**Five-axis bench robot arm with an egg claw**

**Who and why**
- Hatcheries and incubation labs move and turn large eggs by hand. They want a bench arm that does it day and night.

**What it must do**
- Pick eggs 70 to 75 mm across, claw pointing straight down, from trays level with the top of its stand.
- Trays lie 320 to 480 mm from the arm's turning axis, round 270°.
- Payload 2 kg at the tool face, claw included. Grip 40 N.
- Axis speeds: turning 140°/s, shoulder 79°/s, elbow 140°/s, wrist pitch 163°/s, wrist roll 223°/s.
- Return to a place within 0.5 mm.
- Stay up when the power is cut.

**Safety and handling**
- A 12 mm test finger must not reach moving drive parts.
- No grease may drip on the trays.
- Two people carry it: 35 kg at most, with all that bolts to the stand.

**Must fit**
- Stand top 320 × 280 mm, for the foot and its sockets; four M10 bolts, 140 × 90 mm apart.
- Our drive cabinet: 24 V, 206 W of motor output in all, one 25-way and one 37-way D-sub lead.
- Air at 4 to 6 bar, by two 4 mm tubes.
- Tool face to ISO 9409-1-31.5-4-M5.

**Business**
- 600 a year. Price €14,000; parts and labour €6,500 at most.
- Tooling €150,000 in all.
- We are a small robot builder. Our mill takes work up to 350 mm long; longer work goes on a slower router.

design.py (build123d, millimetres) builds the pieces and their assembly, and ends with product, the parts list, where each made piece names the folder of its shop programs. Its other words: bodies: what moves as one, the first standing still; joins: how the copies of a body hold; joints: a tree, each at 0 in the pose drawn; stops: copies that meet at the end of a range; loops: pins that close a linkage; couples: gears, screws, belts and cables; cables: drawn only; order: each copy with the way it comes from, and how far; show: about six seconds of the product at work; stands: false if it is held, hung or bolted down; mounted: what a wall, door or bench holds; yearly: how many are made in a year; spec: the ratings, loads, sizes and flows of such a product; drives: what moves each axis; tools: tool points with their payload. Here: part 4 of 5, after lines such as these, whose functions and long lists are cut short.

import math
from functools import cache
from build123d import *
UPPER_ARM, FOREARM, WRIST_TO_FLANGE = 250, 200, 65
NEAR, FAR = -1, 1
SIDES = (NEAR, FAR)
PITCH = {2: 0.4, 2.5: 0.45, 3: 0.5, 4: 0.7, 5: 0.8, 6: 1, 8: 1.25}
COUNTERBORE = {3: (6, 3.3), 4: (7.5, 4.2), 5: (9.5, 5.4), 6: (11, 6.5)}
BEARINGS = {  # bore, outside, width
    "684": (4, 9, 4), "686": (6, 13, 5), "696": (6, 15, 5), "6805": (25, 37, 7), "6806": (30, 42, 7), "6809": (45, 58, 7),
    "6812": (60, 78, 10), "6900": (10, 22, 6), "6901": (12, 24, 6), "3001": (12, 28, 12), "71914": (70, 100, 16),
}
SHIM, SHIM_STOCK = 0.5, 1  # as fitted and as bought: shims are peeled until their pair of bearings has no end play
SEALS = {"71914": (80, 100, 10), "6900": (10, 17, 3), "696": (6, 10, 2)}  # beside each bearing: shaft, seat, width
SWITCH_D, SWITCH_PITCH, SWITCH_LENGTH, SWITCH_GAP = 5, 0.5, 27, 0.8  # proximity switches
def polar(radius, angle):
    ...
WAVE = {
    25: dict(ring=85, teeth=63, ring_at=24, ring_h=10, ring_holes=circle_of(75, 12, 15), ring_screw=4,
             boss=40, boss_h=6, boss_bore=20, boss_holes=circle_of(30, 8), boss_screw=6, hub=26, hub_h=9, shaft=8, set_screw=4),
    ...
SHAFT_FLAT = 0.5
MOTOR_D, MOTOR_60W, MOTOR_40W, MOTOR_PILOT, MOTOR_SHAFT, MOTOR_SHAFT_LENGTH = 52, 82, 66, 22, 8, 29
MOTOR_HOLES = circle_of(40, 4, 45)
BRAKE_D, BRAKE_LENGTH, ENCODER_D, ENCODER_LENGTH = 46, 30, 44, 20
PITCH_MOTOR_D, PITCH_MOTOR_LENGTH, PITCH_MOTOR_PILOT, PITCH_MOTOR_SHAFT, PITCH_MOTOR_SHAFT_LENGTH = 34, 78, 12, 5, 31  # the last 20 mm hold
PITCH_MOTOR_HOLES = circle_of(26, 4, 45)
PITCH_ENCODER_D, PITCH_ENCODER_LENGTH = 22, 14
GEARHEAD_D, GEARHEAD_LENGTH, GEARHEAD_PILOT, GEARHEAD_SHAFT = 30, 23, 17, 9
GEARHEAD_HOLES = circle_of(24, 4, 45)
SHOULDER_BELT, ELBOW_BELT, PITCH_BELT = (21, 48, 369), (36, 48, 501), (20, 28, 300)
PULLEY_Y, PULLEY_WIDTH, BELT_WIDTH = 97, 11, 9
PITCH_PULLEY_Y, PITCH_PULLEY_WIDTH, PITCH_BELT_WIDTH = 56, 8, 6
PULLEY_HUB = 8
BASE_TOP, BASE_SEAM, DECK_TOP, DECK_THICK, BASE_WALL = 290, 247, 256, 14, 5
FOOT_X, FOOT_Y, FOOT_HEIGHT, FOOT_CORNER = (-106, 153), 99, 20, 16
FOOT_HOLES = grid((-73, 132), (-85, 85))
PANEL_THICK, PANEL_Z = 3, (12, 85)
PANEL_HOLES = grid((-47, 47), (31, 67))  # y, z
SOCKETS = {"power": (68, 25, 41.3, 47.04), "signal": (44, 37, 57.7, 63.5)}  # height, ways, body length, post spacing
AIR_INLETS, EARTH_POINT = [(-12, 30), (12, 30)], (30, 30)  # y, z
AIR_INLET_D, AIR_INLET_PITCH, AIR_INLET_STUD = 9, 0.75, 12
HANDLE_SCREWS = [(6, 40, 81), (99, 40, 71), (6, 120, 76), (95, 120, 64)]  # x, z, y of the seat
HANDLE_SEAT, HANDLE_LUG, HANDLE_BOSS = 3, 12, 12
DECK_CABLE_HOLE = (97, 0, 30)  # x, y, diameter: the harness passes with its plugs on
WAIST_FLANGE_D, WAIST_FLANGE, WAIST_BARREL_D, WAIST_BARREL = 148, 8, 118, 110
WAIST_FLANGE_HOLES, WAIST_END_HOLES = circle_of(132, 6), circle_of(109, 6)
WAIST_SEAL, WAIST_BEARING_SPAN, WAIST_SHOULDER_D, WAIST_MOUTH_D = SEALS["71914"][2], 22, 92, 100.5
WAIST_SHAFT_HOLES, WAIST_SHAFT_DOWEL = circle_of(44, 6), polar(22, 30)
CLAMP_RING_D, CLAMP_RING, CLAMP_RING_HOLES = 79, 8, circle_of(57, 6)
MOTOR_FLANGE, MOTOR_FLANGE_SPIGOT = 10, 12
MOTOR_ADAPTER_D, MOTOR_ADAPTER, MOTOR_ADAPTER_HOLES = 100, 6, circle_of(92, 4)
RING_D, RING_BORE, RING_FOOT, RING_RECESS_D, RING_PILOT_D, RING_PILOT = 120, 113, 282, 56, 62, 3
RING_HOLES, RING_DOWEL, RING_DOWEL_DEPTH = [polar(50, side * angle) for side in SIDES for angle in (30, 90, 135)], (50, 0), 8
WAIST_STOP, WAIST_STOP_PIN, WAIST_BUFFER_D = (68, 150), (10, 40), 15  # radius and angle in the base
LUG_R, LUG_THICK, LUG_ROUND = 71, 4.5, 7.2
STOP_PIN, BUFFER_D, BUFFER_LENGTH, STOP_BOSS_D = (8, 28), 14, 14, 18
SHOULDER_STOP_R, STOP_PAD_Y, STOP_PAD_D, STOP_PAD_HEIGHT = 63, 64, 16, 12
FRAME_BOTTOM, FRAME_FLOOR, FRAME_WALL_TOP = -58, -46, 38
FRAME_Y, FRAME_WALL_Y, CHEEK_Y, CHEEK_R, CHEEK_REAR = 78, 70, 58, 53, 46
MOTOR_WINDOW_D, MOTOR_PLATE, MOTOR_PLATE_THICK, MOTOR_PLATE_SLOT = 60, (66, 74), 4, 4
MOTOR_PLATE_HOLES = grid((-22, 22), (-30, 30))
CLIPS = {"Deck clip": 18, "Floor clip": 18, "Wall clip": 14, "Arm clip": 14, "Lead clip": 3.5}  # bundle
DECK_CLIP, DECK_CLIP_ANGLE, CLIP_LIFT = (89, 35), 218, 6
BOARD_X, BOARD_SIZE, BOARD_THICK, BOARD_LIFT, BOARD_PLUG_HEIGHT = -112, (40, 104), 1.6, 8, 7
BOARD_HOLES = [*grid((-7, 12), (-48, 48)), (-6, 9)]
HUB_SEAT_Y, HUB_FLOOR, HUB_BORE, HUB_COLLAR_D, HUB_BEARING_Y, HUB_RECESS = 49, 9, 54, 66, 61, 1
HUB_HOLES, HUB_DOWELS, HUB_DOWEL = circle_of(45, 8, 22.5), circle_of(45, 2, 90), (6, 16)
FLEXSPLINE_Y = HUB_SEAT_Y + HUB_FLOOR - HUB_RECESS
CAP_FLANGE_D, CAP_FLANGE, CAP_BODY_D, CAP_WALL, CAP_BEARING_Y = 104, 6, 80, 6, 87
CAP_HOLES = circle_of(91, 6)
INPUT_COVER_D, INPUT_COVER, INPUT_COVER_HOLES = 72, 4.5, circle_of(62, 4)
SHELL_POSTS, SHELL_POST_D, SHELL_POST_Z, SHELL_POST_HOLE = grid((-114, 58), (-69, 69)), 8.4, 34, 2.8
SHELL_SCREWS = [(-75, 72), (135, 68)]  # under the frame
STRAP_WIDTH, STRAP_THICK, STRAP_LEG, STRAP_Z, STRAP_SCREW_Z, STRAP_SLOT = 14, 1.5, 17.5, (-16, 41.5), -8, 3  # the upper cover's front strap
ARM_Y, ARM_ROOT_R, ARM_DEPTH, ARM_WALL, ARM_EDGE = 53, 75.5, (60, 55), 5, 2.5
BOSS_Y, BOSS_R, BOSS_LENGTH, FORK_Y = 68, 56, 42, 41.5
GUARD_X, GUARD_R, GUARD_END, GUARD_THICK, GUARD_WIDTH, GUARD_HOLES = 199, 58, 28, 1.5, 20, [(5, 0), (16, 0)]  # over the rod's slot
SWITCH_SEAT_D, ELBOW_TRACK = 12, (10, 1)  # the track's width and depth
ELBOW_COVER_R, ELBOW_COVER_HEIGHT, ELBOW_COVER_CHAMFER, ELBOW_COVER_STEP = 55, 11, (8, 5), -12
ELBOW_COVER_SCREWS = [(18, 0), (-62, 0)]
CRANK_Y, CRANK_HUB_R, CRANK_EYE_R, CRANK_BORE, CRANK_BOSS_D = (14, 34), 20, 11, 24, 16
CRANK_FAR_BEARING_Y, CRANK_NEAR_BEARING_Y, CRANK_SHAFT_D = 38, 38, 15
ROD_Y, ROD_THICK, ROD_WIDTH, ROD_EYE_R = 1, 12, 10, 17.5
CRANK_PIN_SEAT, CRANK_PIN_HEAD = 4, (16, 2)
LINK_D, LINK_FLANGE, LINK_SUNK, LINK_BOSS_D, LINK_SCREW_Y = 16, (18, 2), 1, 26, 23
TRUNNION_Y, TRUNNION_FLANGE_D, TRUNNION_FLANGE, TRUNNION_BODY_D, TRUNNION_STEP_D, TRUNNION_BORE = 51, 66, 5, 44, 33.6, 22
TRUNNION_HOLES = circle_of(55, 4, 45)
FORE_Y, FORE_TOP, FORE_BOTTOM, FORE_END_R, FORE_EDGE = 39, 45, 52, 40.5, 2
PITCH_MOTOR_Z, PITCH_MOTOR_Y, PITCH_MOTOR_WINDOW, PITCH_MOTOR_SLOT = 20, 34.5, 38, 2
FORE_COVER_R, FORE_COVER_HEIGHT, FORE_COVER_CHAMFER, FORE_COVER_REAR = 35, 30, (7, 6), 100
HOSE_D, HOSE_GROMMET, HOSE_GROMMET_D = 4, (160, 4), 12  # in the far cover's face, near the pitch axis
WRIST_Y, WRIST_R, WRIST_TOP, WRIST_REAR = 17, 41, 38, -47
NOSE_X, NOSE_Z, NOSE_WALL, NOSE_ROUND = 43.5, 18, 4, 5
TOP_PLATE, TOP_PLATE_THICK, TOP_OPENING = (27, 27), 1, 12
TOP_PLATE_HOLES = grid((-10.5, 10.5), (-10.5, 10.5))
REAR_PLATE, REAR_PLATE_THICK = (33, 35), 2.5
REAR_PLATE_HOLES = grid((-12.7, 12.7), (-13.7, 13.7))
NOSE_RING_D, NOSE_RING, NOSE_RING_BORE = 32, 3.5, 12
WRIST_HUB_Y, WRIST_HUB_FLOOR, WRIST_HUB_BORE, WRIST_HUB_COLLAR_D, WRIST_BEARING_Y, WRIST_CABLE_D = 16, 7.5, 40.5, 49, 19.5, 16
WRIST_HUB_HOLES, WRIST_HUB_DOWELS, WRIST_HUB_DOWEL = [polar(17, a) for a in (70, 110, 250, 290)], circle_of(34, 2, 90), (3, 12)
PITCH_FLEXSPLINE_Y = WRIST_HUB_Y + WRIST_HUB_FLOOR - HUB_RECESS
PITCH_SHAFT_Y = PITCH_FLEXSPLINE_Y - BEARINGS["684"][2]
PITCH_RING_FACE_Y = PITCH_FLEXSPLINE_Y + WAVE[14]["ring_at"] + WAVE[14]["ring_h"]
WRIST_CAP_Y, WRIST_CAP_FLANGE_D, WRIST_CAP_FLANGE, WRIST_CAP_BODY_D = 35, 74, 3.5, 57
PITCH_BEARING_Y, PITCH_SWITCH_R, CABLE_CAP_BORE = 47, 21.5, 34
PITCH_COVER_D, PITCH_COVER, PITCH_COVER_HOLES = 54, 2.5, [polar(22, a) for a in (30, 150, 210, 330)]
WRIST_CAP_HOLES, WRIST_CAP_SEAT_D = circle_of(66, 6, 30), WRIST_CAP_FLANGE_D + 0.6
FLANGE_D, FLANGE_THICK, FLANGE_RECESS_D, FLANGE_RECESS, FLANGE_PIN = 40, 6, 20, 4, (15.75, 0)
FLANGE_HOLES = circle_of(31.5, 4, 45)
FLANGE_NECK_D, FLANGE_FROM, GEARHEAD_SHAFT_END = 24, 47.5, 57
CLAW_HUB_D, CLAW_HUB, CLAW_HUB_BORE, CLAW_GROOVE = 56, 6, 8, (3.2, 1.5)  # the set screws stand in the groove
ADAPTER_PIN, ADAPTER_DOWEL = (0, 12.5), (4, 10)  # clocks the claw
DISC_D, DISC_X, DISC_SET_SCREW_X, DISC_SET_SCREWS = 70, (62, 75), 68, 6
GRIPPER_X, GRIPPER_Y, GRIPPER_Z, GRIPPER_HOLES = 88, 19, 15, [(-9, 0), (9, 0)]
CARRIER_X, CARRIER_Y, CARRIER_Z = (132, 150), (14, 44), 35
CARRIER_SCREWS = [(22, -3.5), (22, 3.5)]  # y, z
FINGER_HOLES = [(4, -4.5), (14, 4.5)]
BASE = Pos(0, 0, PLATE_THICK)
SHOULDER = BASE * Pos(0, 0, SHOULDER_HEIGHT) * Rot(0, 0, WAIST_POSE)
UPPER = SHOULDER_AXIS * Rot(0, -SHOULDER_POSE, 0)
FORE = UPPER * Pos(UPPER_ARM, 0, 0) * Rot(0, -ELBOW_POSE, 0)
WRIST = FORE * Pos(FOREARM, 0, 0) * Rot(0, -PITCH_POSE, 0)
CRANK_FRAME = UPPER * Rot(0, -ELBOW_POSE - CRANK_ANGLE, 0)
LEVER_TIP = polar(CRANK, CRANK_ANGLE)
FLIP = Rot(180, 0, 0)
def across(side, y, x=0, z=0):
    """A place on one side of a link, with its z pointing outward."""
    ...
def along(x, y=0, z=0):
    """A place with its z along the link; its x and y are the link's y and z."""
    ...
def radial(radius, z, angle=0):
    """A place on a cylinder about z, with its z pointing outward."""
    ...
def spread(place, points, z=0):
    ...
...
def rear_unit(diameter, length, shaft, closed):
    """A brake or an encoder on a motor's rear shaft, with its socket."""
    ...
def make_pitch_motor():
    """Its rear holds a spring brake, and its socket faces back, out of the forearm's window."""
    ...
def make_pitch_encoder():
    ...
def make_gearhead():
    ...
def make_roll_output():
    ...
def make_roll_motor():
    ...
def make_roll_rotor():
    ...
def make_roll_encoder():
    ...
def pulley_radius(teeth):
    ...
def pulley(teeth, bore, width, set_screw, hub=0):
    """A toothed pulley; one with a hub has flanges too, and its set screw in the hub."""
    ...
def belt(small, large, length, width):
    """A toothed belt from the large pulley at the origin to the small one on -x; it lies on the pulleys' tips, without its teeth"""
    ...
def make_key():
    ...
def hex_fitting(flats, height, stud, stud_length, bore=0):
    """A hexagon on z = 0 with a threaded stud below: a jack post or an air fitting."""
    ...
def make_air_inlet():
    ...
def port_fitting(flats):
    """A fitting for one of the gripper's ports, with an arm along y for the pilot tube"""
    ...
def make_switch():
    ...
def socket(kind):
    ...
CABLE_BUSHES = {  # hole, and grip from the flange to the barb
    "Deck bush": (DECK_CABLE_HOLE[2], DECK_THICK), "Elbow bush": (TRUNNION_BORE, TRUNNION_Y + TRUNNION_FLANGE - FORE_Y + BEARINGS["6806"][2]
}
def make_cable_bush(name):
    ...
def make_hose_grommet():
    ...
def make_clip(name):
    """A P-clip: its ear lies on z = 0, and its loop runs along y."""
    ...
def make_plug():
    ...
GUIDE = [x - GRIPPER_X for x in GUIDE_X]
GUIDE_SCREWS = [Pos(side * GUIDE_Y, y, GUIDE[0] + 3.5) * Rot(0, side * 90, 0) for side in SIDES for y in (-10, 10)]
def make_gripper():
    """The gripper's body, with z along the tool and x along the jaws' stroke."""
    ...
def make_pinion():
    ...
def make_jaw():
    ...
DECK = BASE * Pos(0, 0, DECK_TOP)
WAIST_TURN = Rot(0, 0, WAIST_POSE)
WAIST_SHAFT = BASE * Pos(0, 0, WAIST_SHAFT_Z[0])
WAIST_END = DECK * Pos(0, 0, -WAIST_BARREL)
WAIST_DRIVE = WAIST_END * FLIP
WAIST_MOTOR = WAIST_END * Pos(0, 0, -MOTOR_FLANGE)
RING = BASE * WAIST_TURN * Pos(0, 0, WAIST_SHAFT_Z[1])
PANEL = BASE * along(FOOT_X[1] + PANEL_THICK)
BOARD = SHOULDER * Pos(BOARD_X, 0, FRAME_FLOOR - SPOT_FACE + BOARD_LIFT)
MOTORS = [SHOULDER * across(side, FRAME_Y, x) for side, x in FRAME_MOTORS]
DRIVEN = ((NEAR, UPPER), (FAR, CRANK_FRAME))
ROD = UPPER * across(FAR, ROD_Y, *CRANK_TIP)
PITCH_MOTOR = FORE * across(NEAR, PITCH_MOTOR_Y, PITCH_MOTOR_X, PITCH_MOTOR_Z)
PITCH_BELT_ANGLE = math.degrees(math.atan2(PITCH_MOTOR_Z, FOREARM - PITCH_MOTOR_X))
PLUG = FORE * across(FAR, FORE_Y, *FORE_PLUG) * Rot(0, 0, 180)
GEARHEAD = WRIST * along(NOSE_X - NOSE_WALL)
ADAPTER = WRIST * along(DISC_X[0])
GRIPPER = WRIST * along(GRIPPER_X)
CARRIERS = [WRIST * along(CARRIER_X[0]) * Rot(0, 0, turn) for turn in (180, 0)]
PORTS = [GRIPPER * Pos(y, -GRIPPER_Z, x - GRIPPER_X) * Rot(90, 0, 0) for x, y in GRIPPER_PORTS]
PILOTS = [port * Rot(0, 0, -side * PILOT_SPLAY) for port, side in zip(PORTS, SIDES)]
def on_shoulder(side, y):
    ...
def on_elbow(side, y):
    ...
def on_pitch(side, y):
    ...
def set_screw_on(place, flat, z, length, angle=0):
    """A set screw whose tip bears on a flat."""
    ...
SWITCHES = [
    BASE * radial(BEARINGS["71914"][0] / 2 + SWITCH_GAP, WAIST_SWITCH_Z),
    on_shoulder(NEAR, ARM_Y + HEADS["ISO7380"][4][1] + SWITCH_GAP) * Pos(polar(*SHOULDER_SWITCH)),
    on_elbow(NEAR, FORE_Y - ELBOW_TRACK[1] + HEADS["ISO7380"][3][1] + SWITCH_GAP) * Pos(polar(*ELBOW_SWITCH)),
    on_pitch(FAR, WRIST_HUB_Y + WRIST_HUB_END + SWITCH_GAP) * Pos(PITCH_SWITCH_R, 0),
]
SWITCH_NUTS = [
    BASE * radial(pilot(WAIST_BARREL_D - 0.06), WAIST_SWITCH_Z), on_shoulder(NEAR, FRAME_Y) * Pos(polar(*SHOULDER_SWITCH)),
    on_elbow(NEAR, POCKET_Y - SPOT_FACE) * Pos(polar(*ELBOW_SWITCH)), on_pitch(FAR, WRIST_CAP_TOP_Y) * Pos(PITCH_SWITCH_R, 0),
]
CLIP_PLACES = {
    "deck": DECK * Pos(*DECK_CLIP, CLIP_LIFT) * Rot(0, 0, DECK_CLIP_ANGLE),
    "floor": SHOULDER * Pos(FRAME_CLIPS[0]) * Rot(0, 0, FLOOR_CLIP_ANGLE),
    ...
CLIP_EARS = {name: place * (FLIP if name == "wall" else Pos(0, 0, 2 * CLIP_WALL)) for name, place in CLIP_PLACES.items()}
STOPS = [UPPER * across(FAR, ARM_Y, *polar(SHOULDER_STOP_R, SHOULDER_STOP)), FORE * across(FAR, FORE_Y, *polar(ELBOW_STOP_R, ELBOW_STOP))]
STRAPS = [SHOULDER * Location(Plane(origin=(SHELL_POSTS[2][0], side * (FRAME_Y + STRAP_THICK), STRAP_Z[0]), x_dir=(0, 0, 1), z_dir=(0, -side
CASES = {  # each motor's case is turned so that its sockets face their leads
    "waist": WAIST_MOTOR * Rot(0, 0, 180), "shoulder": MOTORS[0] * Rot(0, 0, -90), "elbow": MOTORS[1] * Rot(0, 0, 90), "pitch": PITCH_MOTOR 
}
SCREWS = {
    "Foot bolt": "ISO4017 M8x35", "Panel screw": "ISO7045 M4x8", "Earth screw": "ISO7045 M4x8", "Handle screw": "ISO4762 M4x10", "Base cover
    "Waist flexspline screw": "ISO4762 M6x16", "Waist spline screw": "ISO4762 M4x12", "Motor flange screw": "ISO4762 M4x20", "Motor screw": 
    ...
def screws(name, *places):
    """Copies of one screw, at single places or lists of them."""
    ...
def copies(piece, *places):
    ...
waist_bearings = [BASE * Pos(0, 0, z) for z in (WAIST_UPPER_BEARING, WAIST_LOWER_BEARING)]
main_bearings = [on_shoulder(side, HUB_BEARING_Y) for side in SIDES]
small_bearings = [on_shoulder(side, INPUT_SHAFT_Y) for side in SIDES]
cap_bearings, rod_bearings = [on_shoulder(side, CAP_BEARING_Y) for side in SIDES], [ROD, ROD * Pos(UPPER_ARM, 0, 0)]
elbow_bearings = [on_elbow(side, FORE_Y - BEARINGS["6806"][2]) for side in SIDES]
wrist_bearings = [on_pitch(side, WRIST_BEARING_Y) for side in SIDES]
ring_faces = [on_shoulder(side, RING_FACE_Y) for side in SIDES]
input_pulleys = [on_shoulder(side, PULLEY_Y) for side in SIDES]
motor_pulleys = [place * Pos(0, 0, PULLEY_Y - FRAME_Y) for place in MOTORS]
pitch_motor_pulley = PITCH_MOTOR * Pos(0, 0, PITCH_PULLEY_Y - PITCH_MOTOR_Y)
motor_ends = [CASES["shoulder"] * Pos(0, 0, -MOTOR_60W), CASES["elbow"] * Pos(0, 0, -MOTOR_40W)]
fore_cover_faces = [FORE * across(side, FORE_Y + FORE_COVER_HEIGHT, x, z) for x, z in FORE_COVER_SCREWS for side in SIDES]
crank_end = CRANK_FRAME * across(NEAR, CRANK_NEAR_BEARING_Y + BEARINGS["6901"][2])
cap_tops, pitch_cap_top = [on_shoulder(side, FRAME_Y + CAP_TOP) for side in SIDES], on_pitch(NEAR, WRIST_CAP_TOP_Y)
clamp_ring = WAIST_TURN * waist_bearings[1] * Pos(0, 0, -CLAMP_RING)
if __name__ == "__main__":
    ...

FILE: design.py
    waist_stop = BASE * Pos(*polar(*WAIST_STOP), RING_FOOT + LUG_THICK) * FLIP
    rear_plate = WRIST * along(WRIST_REAR) * FLIP
    fingers = [carrier * place for carrier in CARRIERS for place in FINGER_PLACES]

    assembly = Compound(children=[
        Pos() * make_base_plate(),  # Base plate-1
        BASE * make_base(),  # Base-1
        *copies(tube(16, 8.4, 1.6), spread(BASE, FOOT_HOLES, FOOT_HEIGHT)),  # Foot washer
        *screws("Foot bolt", spread(BASE, FOOT_HOLES, FOOT_HEIGHT + 1.6)),  # Foot bolt
        BASE * make_front_base_cover(),  # Front base cover-1
        BASE * make_rear_base_cover(),  # Rear base cover-1
        *screws("Base cover screw", [BASE * place for place in BASE_COVER_SCREWS]),  # Base cover screw
        BASE * make_near_handle_plate(),  # Near handle plate-1
        BASE * make_far_handle_plate(),  # Far handle plate-1
        *screws("Handle screw", [BASE * across(side, seat + HANDLE_SEAT, x, z) for side in SIDES for x, z, seat in HANDLE_SCREWS]),  # Handle screw
        BASE * along(FOOT_X[1]) * make_socket_panel(),  # Socket panel-1
        *screws("Panel screw", spread(PANEL, PANEL_HOLES)),  # Panel screw
        PANEL * Pos(0, SOCKETS["power"][0]) * socket("power"),  # Power socket-1
        PANEL * Pos(0, SOCKETS["signal"][0]) * socket("signal"),  # Signal socket-1
        *copies(hex_fitting(5, 11, 3, 5), spread(PANEL, JACK_POSTS, 1)),  # Jack post
        *copies(make_air_inlet(), spread(PANEL, AIR_INLETS)),  # Air inlet
        *screws("Earth screw", PANEL * Pos(EARTH_POINT)),  # Earth screw
        PANEL * Pos(*EARTH_POINT, -PANEL_THICK) * FLIP * nut(4, 7, 3.2),  # Earth nut-1
        DECK * Pos(DECK_CABLE_HOLE[:2]) * make_cable_bush("Deck bush"),  # Deck bush-1
        DECK * Pos(DECK_CLIP) * tube(6, 3.2, CLIP_LIFT),  # Clip spacer-1
        CLIP_PLACES["deck"] * make_clip("Deck clip"),  # Deck clip-1
        *screws("Deck clip screw", CLIP_EARS["deck"]),  # Deck clip screw
        waist_stop * dowel(*WAIST_STOP_PIN),  # Waist stop pin-1
        waist_stop * buffer(WAIST_STOP_PIN[0], WAIST_BUFFER_D, RING_FOOT + LUG_THICK - DECK_TOP - WAIST_FLANGE),  # Waist buffer-1

        DECK * make_waist_housing(),  # Waist housing-1
        *screws("Waist screw", spread(DECK, WAIST_FLANGE_HOLES, WAIST_FLANGE)),  # Waist screw
        *copies(outer_ring("71914"), waist_bearings),  # Outer ring 71914
        *copies(inner_ring("71914"), waist_bearings),  # Inner ring 71914
        DECK * Pos(0, 0, WAIST_FLANGE - WAIST_SEAL) * lip_seal("71914"),  # Lip seal-1
        WAIST_TURN * WAIST_SHAFT * make_waist_shaft(),  # Waist shaft-1
        waist_bearings[1] * shim("Waist shim"),  # Waist shim-1
        clamp_ring * make_clamp_ring(),  # Clamp ring-1
        *screws("Clamp ring screw", spread(clamp_ring * FLIP, CLAMP_RING_HOLES)),  # Clamp ring screw
        SWITCHES[0] * make_switch(),  # Limit switch-1
        *copies(nut(SWITCH_D, 8, 2.5), SWITCH_NUTS),  # Switch nut
        WAIST_TURN * WAIST_SHAFT * FLIP * flexspline(25),  # Waist flexspline-1
        *screws("Waist flexspline screw", spread(WAIST_TURN * WAIST_SHAFT * FLIP, WAVE[25]["boss_holes"], WAVE[25]["boss_h"])),  # Waist flexspline screw
        WAIST_DRIVE * circular_spline(25),  # Waist circular spline-1
        *screws("Waist spline screw", spread(WAIST_DRIVE, WAVE[25]["ring_holes"], MOTOR_FLANGE - COUNTERBORE[4][1])),  # Waist spline screw
        WAIST_DRIVE * wave_generator(25),  # Waist wave generator-1
        *screws("Waist set screw", set_screw_on(WAIST_DRIVE, MOTOR_SHAFT / 2 - SHAFT_FLAT, wave_hub_middle(25), 8)),  # Waist set screw
        WAIST_END * make_motor_flange(),  # Motor flange-1
        WAIST_END * Pos(0, 0, MOTOR_FLANGE_SPIGOT / 2) * o_ring(97, 2),  # Waist O-ring-1
        *screws("Motor flange screw", spread(WAIST_DRIVE, WAIST_END_HOLES, MOTOR_FLANGE)),  # Motor flange screw
        WAIST_MOTOR * make_motor_adapter(),  # Motor adapter-1
        WAIST_MOTOR * Pos(0, 0, MOTOR_SPIGOT / 2) * o_ring(61, 1.5),  # Adapter O-ring-1
        *screws("Motor adapter screw", spread(WAIST_MOTOR * FLIP, MOTOR_ADAPTER_HOLES, MOTOR_ADAPTER)),  # Motor adapter screw
        CASES["waist"] * servo_case(MOTOR_60W),  # Waist motor-1
        WAIST_MOTOR * servo_rotor(MOTOR_60W, brake=0),  # Waist rotor-1
        CASES["waist"] * Pos(0, 0, -MOTOR_60W) * rear_unit(ENCODER_D, ENCODER_LENGTH, MOTOR_SHAFT, True),  # Waist encoder-1
        *screws("Motor screw", spread(WAIST_MOTOR, MOTOR_HOLES, MOTOR_SPIGOT - COUNTERBORE[4][1])),  # Motor screw
        RING * make_waist_ring(),  # Waist ring-1
        *screws("Ring screw", spread(RING, WAIST_SHAFT_HOLES, RING_HEIGHT)),  # Ring screw
        RING * Pos(*RING_DOWEL, RING_HEIGHT - RING_DOWEL_DEPTH) * dowel(5, 16),  # Waist dowel-1
        RING * Pos(*WAIST_SHAFT_DOWEL, -RING_DOWEL_DEPTH) * dowel(5, 16),  # Waist dowel-2

        SHOULDER * make_shoulder_frame(),  # Shoulder frame-1
        *screws("Frame screw", spread(SHOULDER, RING_HOLES, FRAME_FLOOR - 2)),  # Frame screw
        *copies(tube(6, 3.2, BOARD_LIFT), spread(BOARD, BOARD_HOLES, -BOARD_LIFT)),  # Board spacer
        BOARD * make_junction_board(),  # Junction board-1
        *screws("Board screw", spread(BOARD, BOARD_HOLES, BOARD_THICK)),  # Board screw
        CLIP_PLACES["floor"] * make_clip("Floor clip"),  # Floor clip-1
        CLIP_PLACES["wall"] * make_clip("Wall clip"),  # Wall clip-1
        *screws("Clip screw", CLIP_EARS["floor"], CLIP_EARS["wall"]),  # Clip screw
        SHOULDER * STOP_PAD * make_stop_pad(),  # Stop pad-1
        *screws("Stop pad screw", SHOULDER * STOP_PAD * Pos(0, 0, STOP_PAD_HEIGHT - COUNTERBORE[6][1])),  # Stop pad screw
        SWITCHES[1] * make_switch(),  # Limit switch-2
        UPPER * across(NEAR, HUB_SEAT_Y) * make_drive_hub(),  # Drive hub-1
        UPPER * across(FAR, HUB_SEAT_Y) * make_idle_hub(),  # Idle hub-1
        *copies(dowel(*HUB_DOWEL), spread(UPPER * across(NEAR, HUB_SEAT_Y), HUB_DOWELS, -HUB_DOWEL[1] / 2)),  # Hub dowel
        *screws("Hub screw", *[spread(UPPER * across(side, HUB_SEAT_Y), HUB_HOLES, HUB_FLOOR - HUB_SCREW_DEPTH) for side in SIDES]),  # Hub screw
        *copies(outer_ring("6812"), main_bearings),  # Outer ring 6812
        *copies(inner_ring("6812"), main_bearings),  # Inner ring 6812
        *copies(outer_ring("686"), small_bearings),  # Outer ring 686
        *copies(inner_ring("686"), small_bearings),  # Inner ring 686
        *copies(shim("Shoulder shim"), [on_shoulder(side, FRAME_Y - CAP_SPIGOT - SHIM) for side in SIDES]),  # Shoulder shim
        *copies(outer_ring("6900"), cap_bearings),  # Outer ring 6900
        *copies(inner_ring("6900"), cap_bearings),  # Inner ring 6900
        *copies(flexspline(20), [frame * across(side, FLEXSPLINE_Y) for side, frame in DRIVEN]),  # Flexspline
        *screws("Flexspline screw", *[spread(frame * across(side, FLEXSPLINE_Y), WAVE[20]["boss_holes"], WAVE[20]["boss_h"]) for side, frame in DRIVEN]),  # Flexspline screw
        *copies(circular_spline(20), ring_faces),  # Circular spline
        *screws("Spline screw", *[spread(place, WAVE[20]["ring_holes"], CAP_WALL - COUNTERBORE[3][1]) for place in ring_faces]),  # Spline screw
        *copies(wave_generator(20), ring_faces),  # Wave generator
        *screws("Wave set screw", [set_screw_on(place, input_shaft_flats(20)[0][0], wave_hub_middle(20), 6) for place in ring_faces]),  # Wave set screw
        *copies(make_input_shaft(), small_bearings),  # Input shaft
        *copies(shim("Input shim"), [place * Pos(0, 0, BEARINGS["686"][2]) for place in small_bearings]),  # Input shim
        *copies(make_reducer_cap(), [on_shoulder(side, FRAME_Y) for side in SIDES]),  # Reducer cap
        *copies(o_ring(75, 2), [on_shoulder(side, FRAME_Y - 3) for side in SIDES]),  # Cap O-ring
        *screws("Cap screw", *[spread(on_shoulder(side, FRAME_Y), CAP_HOLES, CAP_FLANGE) for side in SIDES]),  # Cap screw
        *copies(make_input_cover(), cap_tops),  # Input cover
        *copies(o_ring(48, 1.5), [place * Pos(0, 0, -COVER_SPIGOT / 2) for place in cap_tops]),  # Cover O-ring
        *copies(lip_seal("6900"), [place * Pos(0, 0, INPUT_COVER - SEALS["6900"][2]) for place in cap_tops]),  # Input seal
        *screws("Input cover screw", *[spread(place, INPUT_COVER_HOLES, INPUT_COVER) for place in cap_tops]),  # Input cover screw
        *copies(pulley(SHOULDER_BELT[1], BEARINGS["6900"][0], PULLEY_WIDTH, 4), input_pulleys),  # Input pulley
        *screws("Pulley set screw", [set_screw_on(place, input_shaft_flats(20)[1][0], PULLEY_WIDTH / 2, 12) for place in input_pulleys]),  # Pulley set screw
        *copies(make_motor_plate(), MOTORS),  # Motor plate
        *screws("Motor plate screw", *[spread(place, MOTOR_PLATE_HOLES, MOTOR_PLATE_THICK) for place in MOTORS]),  # Motor plate screw
        *screws("Motor screw", *[spread(place, MOTOR_HOLES, MOTOR_PLATE_THICK) for place in MOTORS]),  # Motor screw
        CASES["shoulder"] * servo_case(MOTOR_60W),  # Shoulder motor-1
        MOTORS[0] * servo_rotor(MOTOR_60W),  # Shoulder rotor-1
        motor_ends[0] * rear_unit(BRAKE_D, BRAKE_LENGTH, MOTOR_SHAFT, False),  # Shoulder brake-1
        motor_ends[0] * Pos(0, 0, -BRAKE_LENGTH) * rear_unit(ENCODER_D, ENCODER_LENGTH, MOTOR_SHAFT, True),  # Shoulder encoder-1
        CASES["elbow"] * servo_case(MOTOR_40W),  # Elbow motor-1
        MOTORS[1] * servo_rotor(MOTOR_40W),  # Elbow rotor-1
        motor_ends[1] * rear_unit(BRAKE_D, BRAKE_LENGTH, MOTOR_SHAFT, False),  # Elbow brake-1
        motor_ends[1] * Pos(0, 0, -BRAKE_LENGTH) * rear_unit(ENCODER_D, ENCODER_LENGTH, MOTOR_SHAFT, True),  # Elbow encoder-1
        motor_pulleys[0] * pulley(SHOULDER_BELT[0], MOTOR_SHAFT, PULLEY_WIDTH, 4, hub=18),  # Shoulder motor pulley-1
        motor_pulleys[1] * pulley(ELBOW_BELT[0], MOTOR_SHAFT, PULLEY_WIDTH, 4, hub=18),  # Elbow motor pulley-1
        *screws("Motor set screw", [set_screw_on(place, MOTOR_SHAFT / 2 - SHAFT_FLAT, -PULLEY_HUB / 2, 5) for place in motor_pulleys]),  # Motor set screw
        input_pulleys[0] * Pos(0, 0, 1) * belt(*SHOULDER_BELT, BELT_WIDTH),  # Shoulder belt-1
        input_pulleys[1] * Pos(0, 0, 1) * belt(*ELBOW_BELT, BELT_WIDTH),  # Elbow belt-1
        SHOULDER * make_upper_shoulder_cover(),  # Upper shoulder cover-1
        *screws("Upper cover screw", spread(SHOULDER * Pos(0, 0, SHELL_POST_Z - 10) * FLIP, SHELL_POSTS[:2])),  # Upper cover screw
        *copies(make_cover_strap(), STRAPS),  # Cover strap
        *screws("Post screw", spread(SHOULDER * Pos(0, 0, STRAP_Z[1] - STRAP_THICK) * FLIP, [(x, -y) for x, y in SHELL_POSTS[2:]])),  # Post screw
        *screws("Strap screw", [SHOULDER * place * Pos(0, 0, STRAP_THICK) for place in STRAP_HOLES]),  # Strap screw
        SHOULDER * FLIP * make_near_shoulder_cover(),  # Near shoulder cover-1
        SHOULDER * FLIP * make_far_shoulder_cover(),  # Far shoulder cover-1
        *screws("Lower cover screw", spread(SHOULDER * FLIP, [(x, -side * y) for side in SIDES for x, y in SHELL_SCREWS], 3 - FRAME_BOTTOM)),  # Lower cover screw

        UPPER * make_upper_arm(),  # Upper arm-1
        *screws("Shoulder dog", UPPER * across(NEAR, ARM_Y) * Pos(SHOULDER_DOG)),  # Shoulder dog
        *copies(dowel(*STOP_PIN), [place * Pos(0, 0, BUFFER_LENGTH - STOP_PIN[1]) for place in STOPS]),  # Stop pin
        *copies(buffer(STOP_PIN[0], BUFFER_D, BUFFER_LENGTH), STOPS),  # Buffer
        UPPER * GUARD * Pos(0, 0, GUARD_THICK) * FLIP * make_elbow_guard(),  # Elbow guard-1
        *screws("Guard screw", spread(UPPER * GUARD, GUARD_HOLES, GUARD_THICK)),  # Guard screw
        CRANK_FRAME * across(FAR, 0) * make_crank_shaft(),  # Crank shaft-1
        CRANK_FRAME * across(FAR, 0) * KEY_SEAT * make_key(),  # Crank key-1
        UPPER * across(FAR, CRANK_FAR_BEARING_Y) * outer_ring("6805"),  # Outer ring 6805-1
        UPPER * across(FAR, CRANK_FAR_BEARING_Y) * inner_ring("6805"),  # Inner ring 6805-1
        UPPER * across(NEAR, CRANK_NEAR_BEARING_Y) * outer_ring("6901"),  # Outer ring 6901-1
        UPPER * across(NEAR, CRANK_NEAR_BEARING_Y) * inner_ring("6901"),  # Inner ring 6901-1
        CRANK_FRAME * across(NEAR, CRANK_NEAR_BEARING_Y - SHIM) * shim("Crank shim"),  # Crank shim-1
        crank_end * tube(15, 5.3, 1.2),  # Crank washer-1
        *screws("Crank shaft screw", crank_end * Pos(0, 0, 1.2)),  # Crank shaft screw
        CRANK_FRAME * across(FAR, CRANK_Y[0]) * make_crank(),  # Crank-1
        *screws("Crank clamp screw", CRANK_FRAME * across(FAR, CRANK_Y[0]) * CRANK_CLAMP),  # Crank clamp screw
        ROD * make_crank_pin(),  # Crank pin-1
        *screws("Crank pin screw", ROD * Pos(0, 0, -CRANK_PIN_HEAD[1]) * FLIP),  # Crank pin screw
        ROD * make_rod(),  # Rod-1
        *copies(outer_ring("3001"), rod_bearings),  # Outer ring 3001
        *copies(inner_ring("3001"), rod_bearings),  # Inner ring 3001
        FORE * across(FAR, ROD_Y - LINK_BUSH_END, *LEVER_TIP) * make_link_bush(),  # Link bush-1
        FORE * across(FAR, ROD_Y + ROD_THICK, *LEVER_TIP) * make_link_pin(),  # Link pin-1
        *screws("Link screw", FORE * across(FAR, LINK_SCREW_Y, *LEVER_TIP)),  # Link screw
        *copies(make_trunnion(), [on_elbow(side, TRUNNION_Y) for side in SIDES]),  # Trunnion
        *screws("Trunnion screw", *[spread(on_elbow(side, TRUNNION_Y), TRUNNION_HOLES, TRUNNION_FLANGE) for side in SIDES]),  # Trunnion screw
        *copies(outer_ring("6806"), elbow_bearings),  # Outer ring 6806
        *copies(inner_ring("6806"), elbow_bearings),  # Inner ring 6806
        *copies(shim("Elbow shim"), [on_elbow(side, FORE_Y) for side in SIDES]),  # Elbow shim
        SWITCHES[2] * make_switch(),  # Limit switch-3
        UPPER * ARM_CLIP_SEAT * tube(6, 3.2, CLIP_LIFT),  # Clip spacer-2
        CLIP_PLACES["arm"] * make_clip("Arm clip"),  # Arm clip-1
        *screws("Arm clip screw", CLIP_EARS["arm"]),  # Arm clip screw
        *copies(make_elbow_cover(), [on_elbow(side, BOSS_Y) for side in SIDES]),  # Elbow cover
        *screws("Elbow cover screw", *[spread(on_elbow(side, BOSS_Y), ELBOW_COVER_SCREWS, ELBOW_COVER_HEIGHT) for side in SIDES]),  # Elbow cover screw

        FORE * make_forearm(),  # Forearm-1
        *screws("Elbow dog", FORE * across(NEAR, FORE_Y - ELBOW_TRACK[1], *ELBOW_DOG)),  # Elbow dog
        CASES["pitch"] * make_pitch_motor(),  # Pitch motor-1
        PITCH_MOTOR * rotor(PITCH_MOTOR_D, PITCH_MOTOR_LENGTH, PITCH_MOTOR_SHAFT, PITCH_MOTOR_SHAFT_LENGTH, PITCH_ENCODER_LENGTH / 2),  # Pitch rotor-1
        CASES["pitch"] * Pos(0, 0, -PITCH_MOTOR_LENGTH) * make_pitch_encoder(),  # Pitch encoder-1
        *screws("Pitch motor screw", spread(PITCH_MOTOR, PITCH_MOTOR_HOLES, FORE_Y - PITCH_MOTOR_Y)),  # Pitch motor screw
        pitch_motor_pulley * pulley(PITCH_BELT[0], PITCH_MOTOR_SHAFT, PITCH_PULLEY_WIDTH, 3, hub=13),  # Pitch motor pulley-1
        on_pitch(NEAR, PITCH_PULLEY_Y) * pulley(PITCH_BELT[1], WAVE[14]["shaft"], PITCH_PULLEY_WIDTH, 3),  # Pitch pulley-1
        *screws("Pitch pulley set screw", set_screw_on(on_pitch(NEAR, PITCH_PULLEY_Y), input_shaft_flats(14)[1][0], PITCH_PULLEY_WIDTH / 2, 8)),  # Pitch pulley set screw
        on_pitch(NEAR, PITCH_PULLEY_Y + 1) * Rot(0, 0, -PITCH_BELT_ANGLE) * belt(*PITCH_BELT, PITCH_BELT_WIDTH),  # Pitch belt-1
        on_pitch(NEAR, PITCH_SHAFT_Y) * make_pitch_shaft(),  # Pitch shaft-1
        on_pitch(NEAR, PITCH_FLEXSPLINE_Y) * shim("Pitch input shim"),  # Pitch input shim-1
        on_pitch(NEAR, PITCH_SHAFT_Y) * outer_ring("684"),  # Outer ring 684-1
        on_pitch(NEAR, PITCH_SHAFT_Y) * inner_ring("684"),  # Inner ring 684-1
        on_pitch(NEAR, PITCH_BEARING_Y) * outer_ring("696"),  # Outer ring 696-1
        on_pitch(NEAR, PITCH_BEARING_Y) * inner_ring("696"),  # Inner ring 696-1
        on_pitch(NEAR, PITCH_RING_FACE_Y) * wave_generator(14),  # Pitch wave generator-1
        *screws("Pitch set screw", set_screw_on(on_pitch(NEAR, PITCH_RING_FACE_Y), input_shaft_flats(14)[0][0], wave_hub_middle(14), 4)),  # Pitch set screw
        *screws("Pitch set screw", set_screw_on(pitch_motor_pulley, PITCH_MOTOR_SHAFT / 2 - SHAFT_FLAT, -PULLEY_HUB / 2, 4)),  # Pitch set screw
        on_pitch(NEAR, PITCH_RING_FACE_Y) * circular_spline(14),  # Pitch circular spline-1
        *screws("Pitch spline screw", spread(pitch_cap_top, WAVE[14]["ring_holes"], -COUNTERBORE[3][1])),  # Pitch spline screw

        on_pitch(NEAR, WRIST_CAP_Y) * make_pitch_cap(),  # Pitch cap-1
        on_pitch(NEAR, WRIST_CAP_Y - 4) * o_ring(55, 1.5),  # Pitch O-ring-1
        pitch_cap_top * make_pitch_input_cover(),  # Pitch input cover-1
        pitch_cap_top * Pos(0, 0, -COVER_SPIGOT / 2) * o_ring(32, 1.5),  # Pitch cover O-ring-1
        pitch_cap_top * Pos(0, 0, PITCH_COVER - SEALS["696"][2]) * lip_seal("696"),  # Pitch seal-1
        *screws("Pitch cover screw", spread(pitch_cap_top, PITCH_COVER_HOLES, PITCH_COVER)),  # Pitch cover screw
        on_pitch(FAR, WRIST_CAP_Y) * make_cable_cap(),  # Cable cap-1
        *screws("Wrist cap screw", *[spread(on_pitch(side, WRIST_CAP_Y), WRIST_CAP_HOLES, WRIST_CAP_FLANGE) for side in SIDES]),  # Wrist cap screw
        SWITCHES[3] * make_switch(),  # Limit switch-4
        *copies(outer_ring("6809"), wrist_bearings),  # Outer ring 6809
        *copies(inner_ring("6809"), wrist_bearings),  # Inner ring 6809
        *copies(shim("Wrist shim"), [on_pitch(side, WRIST_CAP_Y - WRIST_CAP_SPIGOT - SHIM) for side in SIDES]),  # Wrist shim
        on_elbow(NEAR, TRUNNION_Y + TRUNNION_FLANGE) * make_cable_bush("Elbow bush"),  # Elbow bush-1
        *copies(make_clip("Lead clip"), CLIP_PLACES["cap"], CLIP_PLACES["hub"]),  # Lead clip
        *screws("Clip screw", CLIP_EARS["cap"], CLIP_EARS["hub"]),  # Clip screw
        PLUG * make_plug(),  # Forearm plug-1
        *screws("Plug screw", PLUG * Pos(0, 0, 2)),  # Plug screw
        FORE * across(NEAR, FORE_Y) * make_near_forearm_cover(),  # Near forearm cover-1
        FORE * across(FAR, FORE_Y) * make_far_forearm_cover(),  # Far forearm cover-1
        FORE * across(FAR, FORE_Y + FORE_COVER_HEIGHT, *HOSE_GROMMET) * make_hose_grommet(),  # Hose grommet-1
        *screws("Short cover screw", fore_cover_faces[:4]),  # Short cover screw
        *screws("Long cover screw", fore_cover_faces[4:]),  # Long cover screw

        WRIST * make_wrist_housing(),  # Wrist housing-1
        WRIST * across(NEAR, WRIST_HUB_Y) * make_pitch_hub(),  # Pitch hub-1
        WRIST * across(FAR, WRIST_HUB_Y) * make_cable_hub(),  # Cable hub-1
        *copies(dowel(*WRIST_HUB_DOWEL), spread(WRIST * across(NEAR, WRIST_HUB_Y), WRIST_HUB_DOWELS, 1 - WRIST_HUB_DOWEL[1] / 2)),  # Wrist dowel
        *screws("Wrist hub screw", *[spread(WRIST * across(side, WRIST_HUB_Y), WRIST_HUB_HOLES, WRIST_HUB_FLOOR - COUNTERBORE[3][1]) for side in SIDES]),  # Wrist hub screw
        WRIST * across(NEAR, PITCH_FLEXSPLINE_Y) * flexspline(14),  # Pitch flexspline-1
        *screws("Pitch flexspline screw", spread(WRIST * across(NEAR, PITCH_FLEXSPLINE_Y), WAVE[14]["boss_holes"], WAVE[14]["boss_h"])),  # Pitch flexspline screw
        WRIST * Pos(0, 0, WRIST_TOP) * make_top_plate(),  # Top plate-1
        *screws("Top plate screw", spread(WRIST, TOP_PLATE_HOLES, WRIST_TOP + TOP_PLATE_THICK)),  # Top plate screw
        rear_plate * make_rear_plate(),  # Rear plate-1
        *screws("Rear plate screw", spread(rear_plate, REAR_PLATE_HOLES, REAR_PLATE_THICK)),  # Rear plate screw
        GEARHEAD * make_gearhead(),  # Roll gearhead-1
        GEARHEAD * make_roll_motor(),  # Roll motor-1
        GEARHEAD * make_roll_rotor(),  # Roll rotor-1
        GEARHEAD * make_roll_encoder(),  # Roll encoder-1
        GEARHEAD * make_roll_output(),  # Roll output-1
        WRIST * along(NOSE_X) * make_nose_ring(),  # Nose ring-1
        *screws("Nose screw", spread(WRIST * along(NOSE_X), GEARHEAD_HOLES, NOSE_RING)),  # Nose screw
        WRIST * along(FLANGE_FROM) * make_tool_flange(),  # Tool flange-1
        *screws("Flange screw", WRIST * along(WRIST_TO_FLANGE - FLANGE_RECESS)),  # Flange screw
        *screws("Flange set screw", set_screw_on(WRIST * along(FLANGE_FROM), GEARHEAD_SHAFT / 2 - SHAFT_FLAT, FLANGE_SET_SCREW, 6, -90)),  # Flange set screw

        WRIST * along(WRIST_TO_FLANGE) * make_claw_hub(),  # Claw hub-1
        WRIST * along(WRIST_TO_FLANGE - 5, *FLANGE_PIN) * dowel(5, 10),  # Claw dowel-1
        ADAPTER * Pos(*ADAPTER_PIN, DISC_RECESS - ADAPTER_DOWEL[1] / 2) * dowel(*ADAPTER_DOWEL),  # Adapter dowel-1
        *screws("Claw hub screw", spread(WRIST * along(WRIST_TO_FLANGE), FLANGE_HOLES, CLAW_HUB)),  # Claw hub screw
        ADAPTER * make_adapter(),  # Adapter-1
        *screws("Adapter set screw", [set_screw_on(ADAPTER, pilot(CLAW_HUB_D - 0.06) - CLAW_GROOVE[1], DISC_SET_SCREW_X - DISC_X[0], 8, angle) for angle in DISC_SET_ANGLES]),  # Adapter set screw
        GRIPPER * make_gripper(),  # Gripper-1
        *screws("Gripper screw", spread(ADAPTER * Pos(0, 0, DISC_RECESS + COUNTERBORE[4][1]) * FLIP, GRIPPER_HOLES)),  # Gripper screw
        *screws("Guide screw", [GRIPPER * place for place in GUIDE_SCREWS]),  # Guide screw
        PILOTS[0] * port_fitting(10),  # Check valve-1
        PILOTS[1] * port_fitting(8),  # Pilot tee-1
        GRIPPER * Rot(0, 0, 180) * make_jaw(),  # Near jaw-1
        GRIPPER * make_jaw(),  # Far jaw-1
        GRIPPER * Pos(0, 0, GUIDE[1]) * make_pinion(),  # Gripper pinion-1
        *copies(make_carrier(), CARRIERS),  # Carrier
        *screws("Carrier screw", *[spread(place, CARRIER_SCREWS, CARRIER_THICK - COUNTERBORE[3][1]) for place in CARRIERS]),  # Carrier screw
        *copies(make_finger(), fingers),  # Finger
        *screws("Finger screw", [place * Pos(point) * FLIP for place in fingers for point in FINGER_HOLES]),  # Finger screw
    ])


# ---------------------------------------------------------------- the product

GREY, DARK, CREAM, BLUE = "#aeb2ac paint", "#333538 paint", "#e2d7a6 plastic", "#1f4a9c plastic"
DARK_PLASTIC, BLACK = "#37393c plastic", "#141416 paint"
CAST = "aluminium A356"  # the foundry heat-treats the castings to T6 before they are machined
ALLOY, SHEET, STEEL = "aluminium 6061-T6", "aluminium 5052-H32", "steel C45"
MADE = {
    "Base plate": (ALLOY, "#9fb0c2 paint"), "Base": (CAST, DARK), "Front base cover": ("ABS", DARK_PLASTIC), "Rear base cover": ("ABS", DARK_PLASTIC),
    "Near handle plate": ("ABS", DARK_PLASTIC), "Far handle plate": ("ABS", DARK_PLASTIC), "Socket panel": ("steel DC01", DARK),
    "Waist housing": (ALLOY, "aluminium"), "Waist shaft": (STEEL, "blackened steel"), "Motor flange": (ALLOY, "aluminium"), "Waist ring": (ALLOY, DARK),
    "Shoulder frame": (CAST, DARK), "Junction board": ("FR4", "green plastic"), "Drive hub": (STEEL, "blackened steel"), "Idle hub": (STEEL, "blackened steel"),
    "Input shaft": (STEEL, "blackened steel"), "Reducer cap": (ALLOY, "aluminium"), "Motor plate": ("mild steel S235", "zinc steel"), "Cover strap": ("steel DC01", "zinc steel"),
    "Upper shoulder cover": ("ABS", CREAM), "Near shoulder cover": ("ABS", CREAM), "Far shoulder cover": ("ABS", CREAM),
    "Upper arm": (CAST, GREY), "Crank shaft": (STEEL, "blackened steel"), "Crank": (STEEL, "blackened steel"), "Crank pin": (STEEL, "blackened steel"),
    "Rod": ("structural steel S355", "blackened steel"), "Trunnion": (STEEL, "blackened steel"), "Elbow cover": ("ABS", BLUE),
    "Forearm": (CAST, GREY), "Pitch shaft": (STEEL, "blackened steel"), "Pitch cap": (ALLOY, "#55585c paint"), "Cable cap": (ALLOY, "#55585c paint"),
    "Near forearm cover": ("ABS", BLUE), "Far forearm cover": ("ABS", BLUE),
    "Wrist housing": (ALLOY, GREY), "Pitch hub": (STEEL, "blackened steel"), "Cable hub": (STEEL, "blackened steel"), "Top plate": (SHEET, "#c4c6c0 paint"), "Rear plate": (SHEET, GREY),
    "Nose ring": ("stainless steel 303", "stainless steel"), "Tool flange": ("stainless steel 303", "stainless steel"),
    "Claw hub": (ALLOY, "aluminium"), "Adapter": (ALLOY, "#9b9ea0 paint"), "Carrier": (ALLOY, BLACK), "Finger": (ALLOY, BLACK),
    "Clamp ring": (STEEL, "blackened steel"), "Motor adapter": (ALLOY, "aluminium"), "Input cover": (ALLOY, "aluminium"), "Pitch input cover": (ALLOY, "aluminium"),
    "Link bush": (STEEL, "blackened steel"), "Link pin": (STEEL, "blackened steel"), "Elbow guard": ("steel DC01", GREY),
}


def bought(name, finish, grams, *threads, material=None):
    entry = {"bought": name, "finish": finish, "grams": grams} | ({"material": material} if material else {})
    return entry | ({"threads": [thread for group in threads for thread in group]} if threads else {})


def rubber(name, grams):
    return {"bought": name, "finish": "black rubber", "material": "rubber NBR", "grams": grams}


def point(place, x=0, y=0, z=0):
    return [round(v, 3) for v in (place * Pos(x, y, z)).position]


def way(place, x=0, y=0, z=0):
    return [round(v, 6) for v in ((place * Pos(x, y, z)).position - place.position).normalized()]


def move(place, x=0, y=0, z=0):
    return [round(v, 3) for v in (place * Pos(x, y, z)).position - place.position]


def threads(size, depth, places, male=False, pitch=None):
    """Threads that run from each place down its z."""
    return [{"male": male, "d": size, "pitch": pitch or PITCH[size], "from": point(place), "to": point(place, z=-depth)} for place in places]


def reducer(prefix, size, ratio, grams):
    name, wave = f"strain wave reducer component set, size {size}, {ratio}:1", WAVE[size]
    hub = radial(wave["hub"] / 2, wave_hub_middle(size))
    parts = {
        "circular spline": bought(name, "blackened steel", grams[0], threads(wave["ring_screw"], wave["ring_h"], spread(Pos(), wave["ring_holes"]))),
        "flexspline": bought(name, "steel", grams[1]),
        "wave generator": bought(name, "steel", grams[2], threads(wave["set_screw"], (wave["hub"] - wave["shaft"]) / 2, [hub])),
    }
    return {(prefix + part).capitalize(): entry | {"material": "alloy steel 42CrMo4"} for part, entry in parts.items()}


def servo(joint, name, holes, size, grams):
    finishes = {"motor": "blackened steel", "rotor": "steel", "brake": "zinc steel", "encoder": "black plastic"}
    return {f"{joint} {part}": bought(name, finishes[part], mass, *([threads(size, 7, spread(Pos(), holes))] if part == "motor" else [])) for part, mass in grams.items()}


def bought_pulley(teeth, bore, width, size, grams, hub=0):
    r = hub / 2 or pulley_radius(teeth)
    return bought(f"timing pulley HTD 3M, {teeth} teeth, bore {bore}", "aluminium", grams, threads(size, r - bore / 2, [radial(r, -PULLEY_HUB / 2 if hub else width / 2)]))


def bearing(name, grams=None, kind="sealed ball bearing"):
    if not grams:
        return {f"{ring} ring {name}": {"bought": f"BEARING {name}"} for ring in ("Outer", "Inner")}
    title = f"{kind} {name}, " + " x ".join(map(str, BEARINGS[name]))
    return {f"{ring} ring {name}": bought(title, "steel", round(share * grams), material="bearing steel 100Cr6") for ring, share in (("Outer", 0.65), ("Inner", 0.35))}


ROLL_UNIT = "DC servo actuator 24 V 23 W, coreless motor 26 x 57 of 51 mN m, with strain wave gearbox size 8, 100:1, output bearing, encoder and Hall home switch"
GRIPPER_UNIT = "parallel gripper with air cylinder, 20 mm bore, 40 mm stroke, jaws coupled by rack and pinion"
PIECES = {
    **{name: {"folder": name.lower().replace(" ", "_"), "material": material, "finish": finish} for name, (material, finish) in MADE.items()},
    **{name: {"bought": standard} for name, standard in SCREWS.items()},
    **{name: {"bought": SCREWS[name], "finish": "blackened steel"} for name in ("Handle screw", "Panel screw", "Wrist cap screw", "Adapter set screw", "Finger screw")},
    "Foot bolt": {"bought": SCREWS["Foot bolt"], "finish": "zinc steel"},
    "Switch nut": {"bought": f"ISO4035 M{SWITCH_D}x{SWITCH_PITCH}"}, "Earth nut": {"bought": "ISO4032 M4"},
    **{name: bought(f"peelable shim {bore} x {outside} x {SHIM} as fitted, peeled from {SHIM_STOCK} mm stock", "stainless steel", round((outside**2 - bore**2) * SHIM / 160, 2)) for name, (bore, outside) in SHIMS.items()},
    **{name: bought(f"nylon P-clip for a {bundle} mm bundle", "white plastic", 1, material="PA6") for name, bundle in CLIPS.items()},
    "Foot washer": {"bought": "ISO7089 M8"}, "Crank washer": bought("washer ISO 7093, 5.3 x 15 x 1.2", "zinc steel", 1.4),
    "Waist dowel": {"bought": "ISO2338 5x16"}, "Claw dowel": {"bought": "ISO2338 5x10"}, "Adapter dowel": {"bought": "ISO2338 4x10"},
    "Hub dowel": {"bought": "ISO2338 6x16"}, "Wrist dowel": {"bought": "ISO2338 3x12"},
    "Waist stop pin": bought("hardened dowel pin ISO 8734, 10 x 40", "steel", 25), "Stop pin": bought("hardened dowel pin ISO 8734, 8 x 28", "steel", 11),
    "Waist buffer": bought("urethane buffer sleeve 90 Shore A, 10 x 15 x 22.5", "black rubber", 2.7, material="TPU"),
    "Buffer": bought("urethane buffer sleeve 90 Shore A, 8 x 14 x 14", "black rubber", 1.8, material="TPU"),
    "Stop pad": bought("hardened rest pad 16 x 12, counterbored for M6", "blackened steel", 12),
    "Crank key": bought("parallel key DIN 6885 A, 8 x 7 x 18", "steel", 7),
    "Board spacer": bought(f"spacer sleeve 6 x 3.2 x {BOARD_LIFT}", "aluminium", 0.5), "Clip spacer": bought(f"spacer sleeve 6 x 3.2 x {CLIP_LIFT}", "aluminium", 0.4),
    "Lip seal": rubber("radial shaft seal 80 x 100 x 10, NBR", 40), "Input seal": rubber("radial shaft seal 10 x 17 x 3, NBR", 0.8),
    "Pitch seal": rubber("radial shaft seal 6 x 10 x 2, NBR", 0.2), "Hose grommet": rubber("grommet for a 12 mm hole, for two 4 mm tubes", 0.8),
    "Waist O-ring": {"bought": "ORING 97x2"}, "Cap O-ring": {"bought": "ORING 75x2"}, "Pitch O-ring": {"bought": "ORING 55x1.5"},
    "Adapter O-ring": {"bought": "ORING 61x1.5"}, "Cover O-ring": {"bought": "ORING 48x1.5"}, "Pitch cover O-ring": {"bought": "ORING 32x1.5"},
    **bearing("71914", 340, "angular contact ball bearing"), **bearing("6812", 105), **bearing("6809", 40), **bearing("6806", 25),
    **bearing("3001", 30, "sealed double-row ball bearing"),
    **bearing("6900"), **bearing("6805"), **bearing("6901"), **bearing("696"), **bearing("686"), **bearing("684"),
    **reducer("waist ", 25, 120, (190, 90, 140)), **reducer("", 20, 100, (120, 55, 105)), **reducer("pitch ", 14, 80, (42, 16, 32)),
    **servo("Waist", "DC servo motor 24 V 60 W 3000 rpm with shaft seal and 200 line encoder", MOTOR_HOLES, 4, {"motor": 620, "rotor": 260, "encoder": 70}),
    **servo("Shoulder", "DC servo motor 24 V 60 W 3000 rpm with 24 V 0.5 N m brake and 200 line encoder", MOTOR_HOLES, 4, {"motor": 620, "rotor": 270, "brake": 260, "encoder": 70}),
    **servo("Elbow", "DC servo motor 24 V 40 W 3120 rpm with 24 V 0.5 N m brake and 200 line encoder", MOTOR_HOLES, 4, {"motor": 490, "rotor": 200, "brake": 260, "encoder": 70}),
    **servo("Pitch", "DC servo motor 24 V 23 W 3050 rpm with built-in 24 V 0.1 N m spring brake and 200 line encoder", PITCH_MOTOR_HOLES, 3, {"motor": 250, "rotor": 80, "encoder": 15}),
    "Roll gearhead": bought(ROLL_UNIT, "steel", 65, threads(3, 7, spread(Pos(), GEARHEAD_HOLES))), "Roll motor": bought(ROLL_UNIT, "blackened steel", 115),
    "Roll rotor": bought(ROLL_UNIT, "steel", 50), "Roll encoder": bought(ROLL_UNIT, "black plastic", 8),
    "Roll output": bought(ROLL_UNIT, "steel", 22, threads(4, 8, [Pos(0, 0, GEARHEAD_SHAFT_END - NOSE_X + NOSE_WALL)])),
    "Input pulley": bought_pulley(SHOULDER_BELT[1], 10, PULLEY_WIDTH, 4, 43), "Pitch pulley": bought_pulley(PITCH_BELT[1], 6, PITCH_PULLEY_WIDTH, 3, 10),
    "Shoulder motor pulley": bought_pulley(SHOULDER_BELT[0], MOTOR_SHAFT, PULLEY_WIDTH, 4, 12, hub=18),
    "Elbow motor pulley": bought_pulley(ELBOW_BELT[0], MOTOR_SHAFT, PULLEY_WIDTH, 4, 29, hub=18),
    "Pitch motor pulley": bought_pulley(PITCH_BELT[0], PITCH_MOTOR_SHAFT, PITCH_PULLEY_WIDTH, 3, 8, hub=13),
    "Shoulder belt": rubber(f"toothed belt HTD {SHOULDER_BELT[2]}-3M-9", 9), "Elbow belt": rubber(f"toothed belt HTD {ELBOW_BELT[2]}-3M-9", 12),
    "Pitch belt": rubber(f"toothed belt HTD {PITCH_BELT[2]}-3M-6", 5),
    "Limit switch": bought(
        "inductive proximity limit switch M5 x 0.5, 1.5 mm range, 10 to 30 V", "stainless steel", 5,
        threads(SWITCH_D, SWITCH_LENGTH, [Pos(0, 0, SWITCH_LENGTH)], male=True, pitch=SWITCH_PITCH)),
    "Power socket": bought("D-sub socket with cable clamp, 25 ways, 7.5 A a pin", "#cdb99b plastic", 18, material="PBT-GF30"),
    "Signal socket": bought("D-sub socket with cable clamp, 37 ways", "#cdb99b plastic", 24, material="PBT-GF30"),
    "Jack post": bought("D-sub jack post M3", "zinc steel", 2, threads(3, 5, [Pos()], male=True)),
    "Air inlet": bought("push-in bulkhead union M9 x 0.75 for 4 mm tube", "blackened steel", 9, threads(AIR_INLET_D, AIR_INLET_STUD, [Pos()], male=True, pitch=AIR_INLET_PITCH)),
    "Check valve": bought(
        "pilot-operated check valve M5 with manual release, push-in for 4 mm tube and 3 mm pilot tube", "black plastic", 15, threads(5, 4, [Pos()], male=True)),
    "Pilot tee": bought("push-in tee M5 for 4 mm tube, with a branch for 3 mm tube", "black plastic", 6, threads(5, 4, [Pos()], male=True)),
    **{name: bought(f"snap-in cable bush for a {hole} mm hole, grip {grip}", "black plastic", round(hole * grip / 200, 1), material="PA6") for name, (hole, grip) in CABLE_BUSHES.items()},
    "Forearm plug": bought("keyed plug and socket, 16 ways, with screw ear", "white plastic", 6, material="PA6"),
    "Gripper": bought(
        GRIPPER_UNIT, BLACK, 140, threads(4, 9, spread(FLIP, GRIPPER_HOLES)), threads(5, 5, [GRIPPER.inverse() * place for place in PORTS]),
        threads(2.5, 7.5, GUIDE_SCREWS), material=ALLOY),
    "Gripper pinion": bought(GRIPPER_UNIT, "steel", 1.5),
    **dict.fromkeys(("Near jaw", "Far jaw"), bought(GRIPPER_UNIT, "stainless steel", 30, threads(3, 8, spread(Pos(), CARRIER_SCREWS, CARRIER_X[0] + JAW_SEAT - GRIPPER_X)))),
}


def one(*names):
    """The first copy of each piece."""
    return [f"{name}-1" for name in names]


def many(name, first, last=None):
    """Copies first to last; with one number, the first so many."""
    return [f"{name}-{k}" for k in (range(first, last + 1) if last else range(1, first + 1))]


def both_rings(name, k=1):
    return [f"Outer ring {name}-{k}", f"Inner ring {name}-{k}"]


BODIES = {
    "base": one("Base plate", "Base"),
    "waist rotor": one("Waist rotor", "Waist wave generator", "Waist set screw"),
    "shoulder": [
        *one("Waist shaft", "Waist shim", "Clamp ring", "Waist flexspline", "Waist ring", "Shoulder frame", "Junction board", "Shoulder belt", "Elbow belt", "Stop pad", "Stop pad screw"),
        *one("Shoulder motor", "Shoulder brake", "Shoulder encoder", "Elbow motor", "Elbow brake", "Elbow encoder", "Upper shoulder cover", "Near shoulder cover", "Far shoulder cover"),
        *many("Inner ring 71914", 2), *many("Clamp ring screw", 6), *many("Waist flexspline screw", 8), *many("Waist dowel", 2), *many("Ring screw", 6), *many("Frame screw", 6),
        *many("Board spacer", 5), *many("Board screw", 5), *one("Floor clip", "Wall clip"), *many("Clip screw", 2),
        *many("Outer ring 6812", 2), *many("Shoulder shim", 2), *many("Outer ring 6900", 2), *many("Circular spline", 2), *many("Spline screw", 24), *many("Reducer cap", 2),
        *many("Cap O-ring", 2), *many("Cap screw", 12), *many("Input cover", 2), *many("Cover O-ring", 2), *many("Input seal", 2), *many("Input cover screw", 8),
        *many("Motor plate", 2), *many("Motor plate screw", 8), *many("Motor screw", 5, 12),
        *many("Upper cover screw", 2), *many("Cover strap", 2), *many("Post screw", 2), *many("Strap screw", 2), *many("Lower cover screw", 4), "Limit switch-2", "Switch nut-2",
    ],
    **{
        f"{joint} input": [f"{name}-{k}" for name in ("Input shaft", "Input shim", "Wave generator", "Wave set screw", "Inner ring 686", "Inner ring 6900", "Input pulley", "Pulley set screw")]
        for k, joint in ((1, "shoulder"), (2, "elbow"))
    },
    "shoulder rotor": one("Shoulder rotor", "Shoulder motor pulley", "Motor set screw"),
    "elbow rotor": [*one("Elbow rotor", "Elbow motor pulley"), "Motor set screw-2"],
    "upper arm": [
        *one("Upper arm", "Shoulder dog", "Drive hub", "Idle hub", "Flexspline", "Outer ring 686", "Outer ring 6805", "Outer ring 6901", "Elbow bush"), "Limit switch-3", "Switch nut-3",
        *many("Hub screw", 16), *many("Inner ring 6812", 2), *many("Flexspline screw", 8), *many("Elbow shim", 2), *many("Trunnion", 2), *many("Trunnion screw", 8), *many("Inner ring 6806", 2),
        *many("Hub dowel", 2), *one("Stop pin", "Buffer", "Elbow guard"), *many("Guard screw", 2), *many("Elbow cover", 2), *many("Elbow cover screw", 4),
        "Clip spacer-2", *one("Arm clip", "Arm clip screw"),
    ],
    "crank": [
        *one("Crank shaft", "Crank key", "Inner ring 6805", "Inner ring 6901", "Crank washer", "Crank shaft screw", "Crank", "Crank clamp screw", "Crank pin"),
        *one("Crank pin screw", "Crank shim", "Inner ring 3001"), "Flexspline-2", "Outer ring 686-2", *many("Flexspline screw", 9, 16),
    ],
    "rod": ["Rod-1", *many("Outer ring 3001", 2)],
    "forearm": [
        *one("Forearm", "Elbow dog", "Link bush", "Link pin", "Link screw", "Pitch motor", "Pitch encoder", "Pitch belt", "Outer ring 696", "Pitch circular spline", "Pitch cap", "Pitch O-ring"),
        *one("Pitch input cover", "Pitch cover O-ring", "Pitch seal", "Cable cap", "Lead clip", "Forearm plug", "Plug screw", "Near forearm cover", "Far forearm cover", "Hose grommet"),
        "Inner ring 3001-2", "Limit switch-4", "Switch nut-4", "Stop pin-2", "Buffer-2", "Clip screw-3",
        *many("Wrist shim", 2), *many("Outer ring 6806", 2), *many("Pitch motor screw", 4), *many("Pitch cover screw", 4),
        *many("Pitch spline screw", 6), *many("Wrist cap screw", 12), *many("Outer ring 6809", 2), *many("Short cover screw", 4), *many("Long cover screw", 2),
    ],
    "pitch input": one("Pitch shaft", "Pitch input shim", "Pitch wave generator", "Pitch set screw", "Inner ring 684", "Inner ring 696", "Pitch pulley", "Pitch pulley set screw"),
    "pitch rotor": [*one("Pitch rotor", "Pitch motor pulley"), "Pitch set screw-2"],
    "wrist": [
        *one("Wrist housing", "Pitch hub", "Cable hub", "Pitch flexspline", "Outer ring 684", "Top plate", "Rear plate", "Roll gearhead", "Roll motor", "Roll encoder", "Nose ring"),
        *many("Inner ring 6809", 2), *many("Wrist hub screw", 8), *many("Pitch flexspline screw", 6), *many("Top plate screw", 4), *many("Rear plate screw", 4), *many("Nose screw", 4),
        *many("Wrist dowel", 2), "Lead clip-2", "Clip screw-4",
    ],
    "roll rotor": one("Roll rotor"),
    "hand": [
        *one("Tool flange", "Roll output", "Flange screw", "Flange set screw", "Claw hub", "Claw dowel", "Adapter dowel", "Adapter", "Gripper"),
        *many("Claw hub screw", 4), *many("Adapter set screw", DISC_SET_SCREWS), *many("Gripper screw", 2), *many("Guide screw", 4), *one("Check valve", "Pilot tee"),
    ],
    "gripper pinion": one("Gripper pinion"),
    "near jaw": [*one("Near jaw", "Carrier"), *many("Carrier screw", 2), *many("Finger", 3), *many("Finger screw", 6)],
    "far jaw": ["Far jaw-1", "Carrier-2", *many("Carrier screw", 3, 4), *many("Finger", 4, 6), *many("Finger screw", 7, 12)],
}

UP, DOWN = [0, 0, 1], [0, 0, -1]
OUT = {side: way(SHOULDER, y=side) for side in SIDES}
AHEAD, BACK = way(WRIST, x=1), way(WRIST, x=-1)


def hinge(name, on, moves, place, axis, span=None):
    return {"name": name, "type": "hinge", "on": on, "moves": moves, "at": point(place), "axis": axis} | ({"range": span} if span else {})
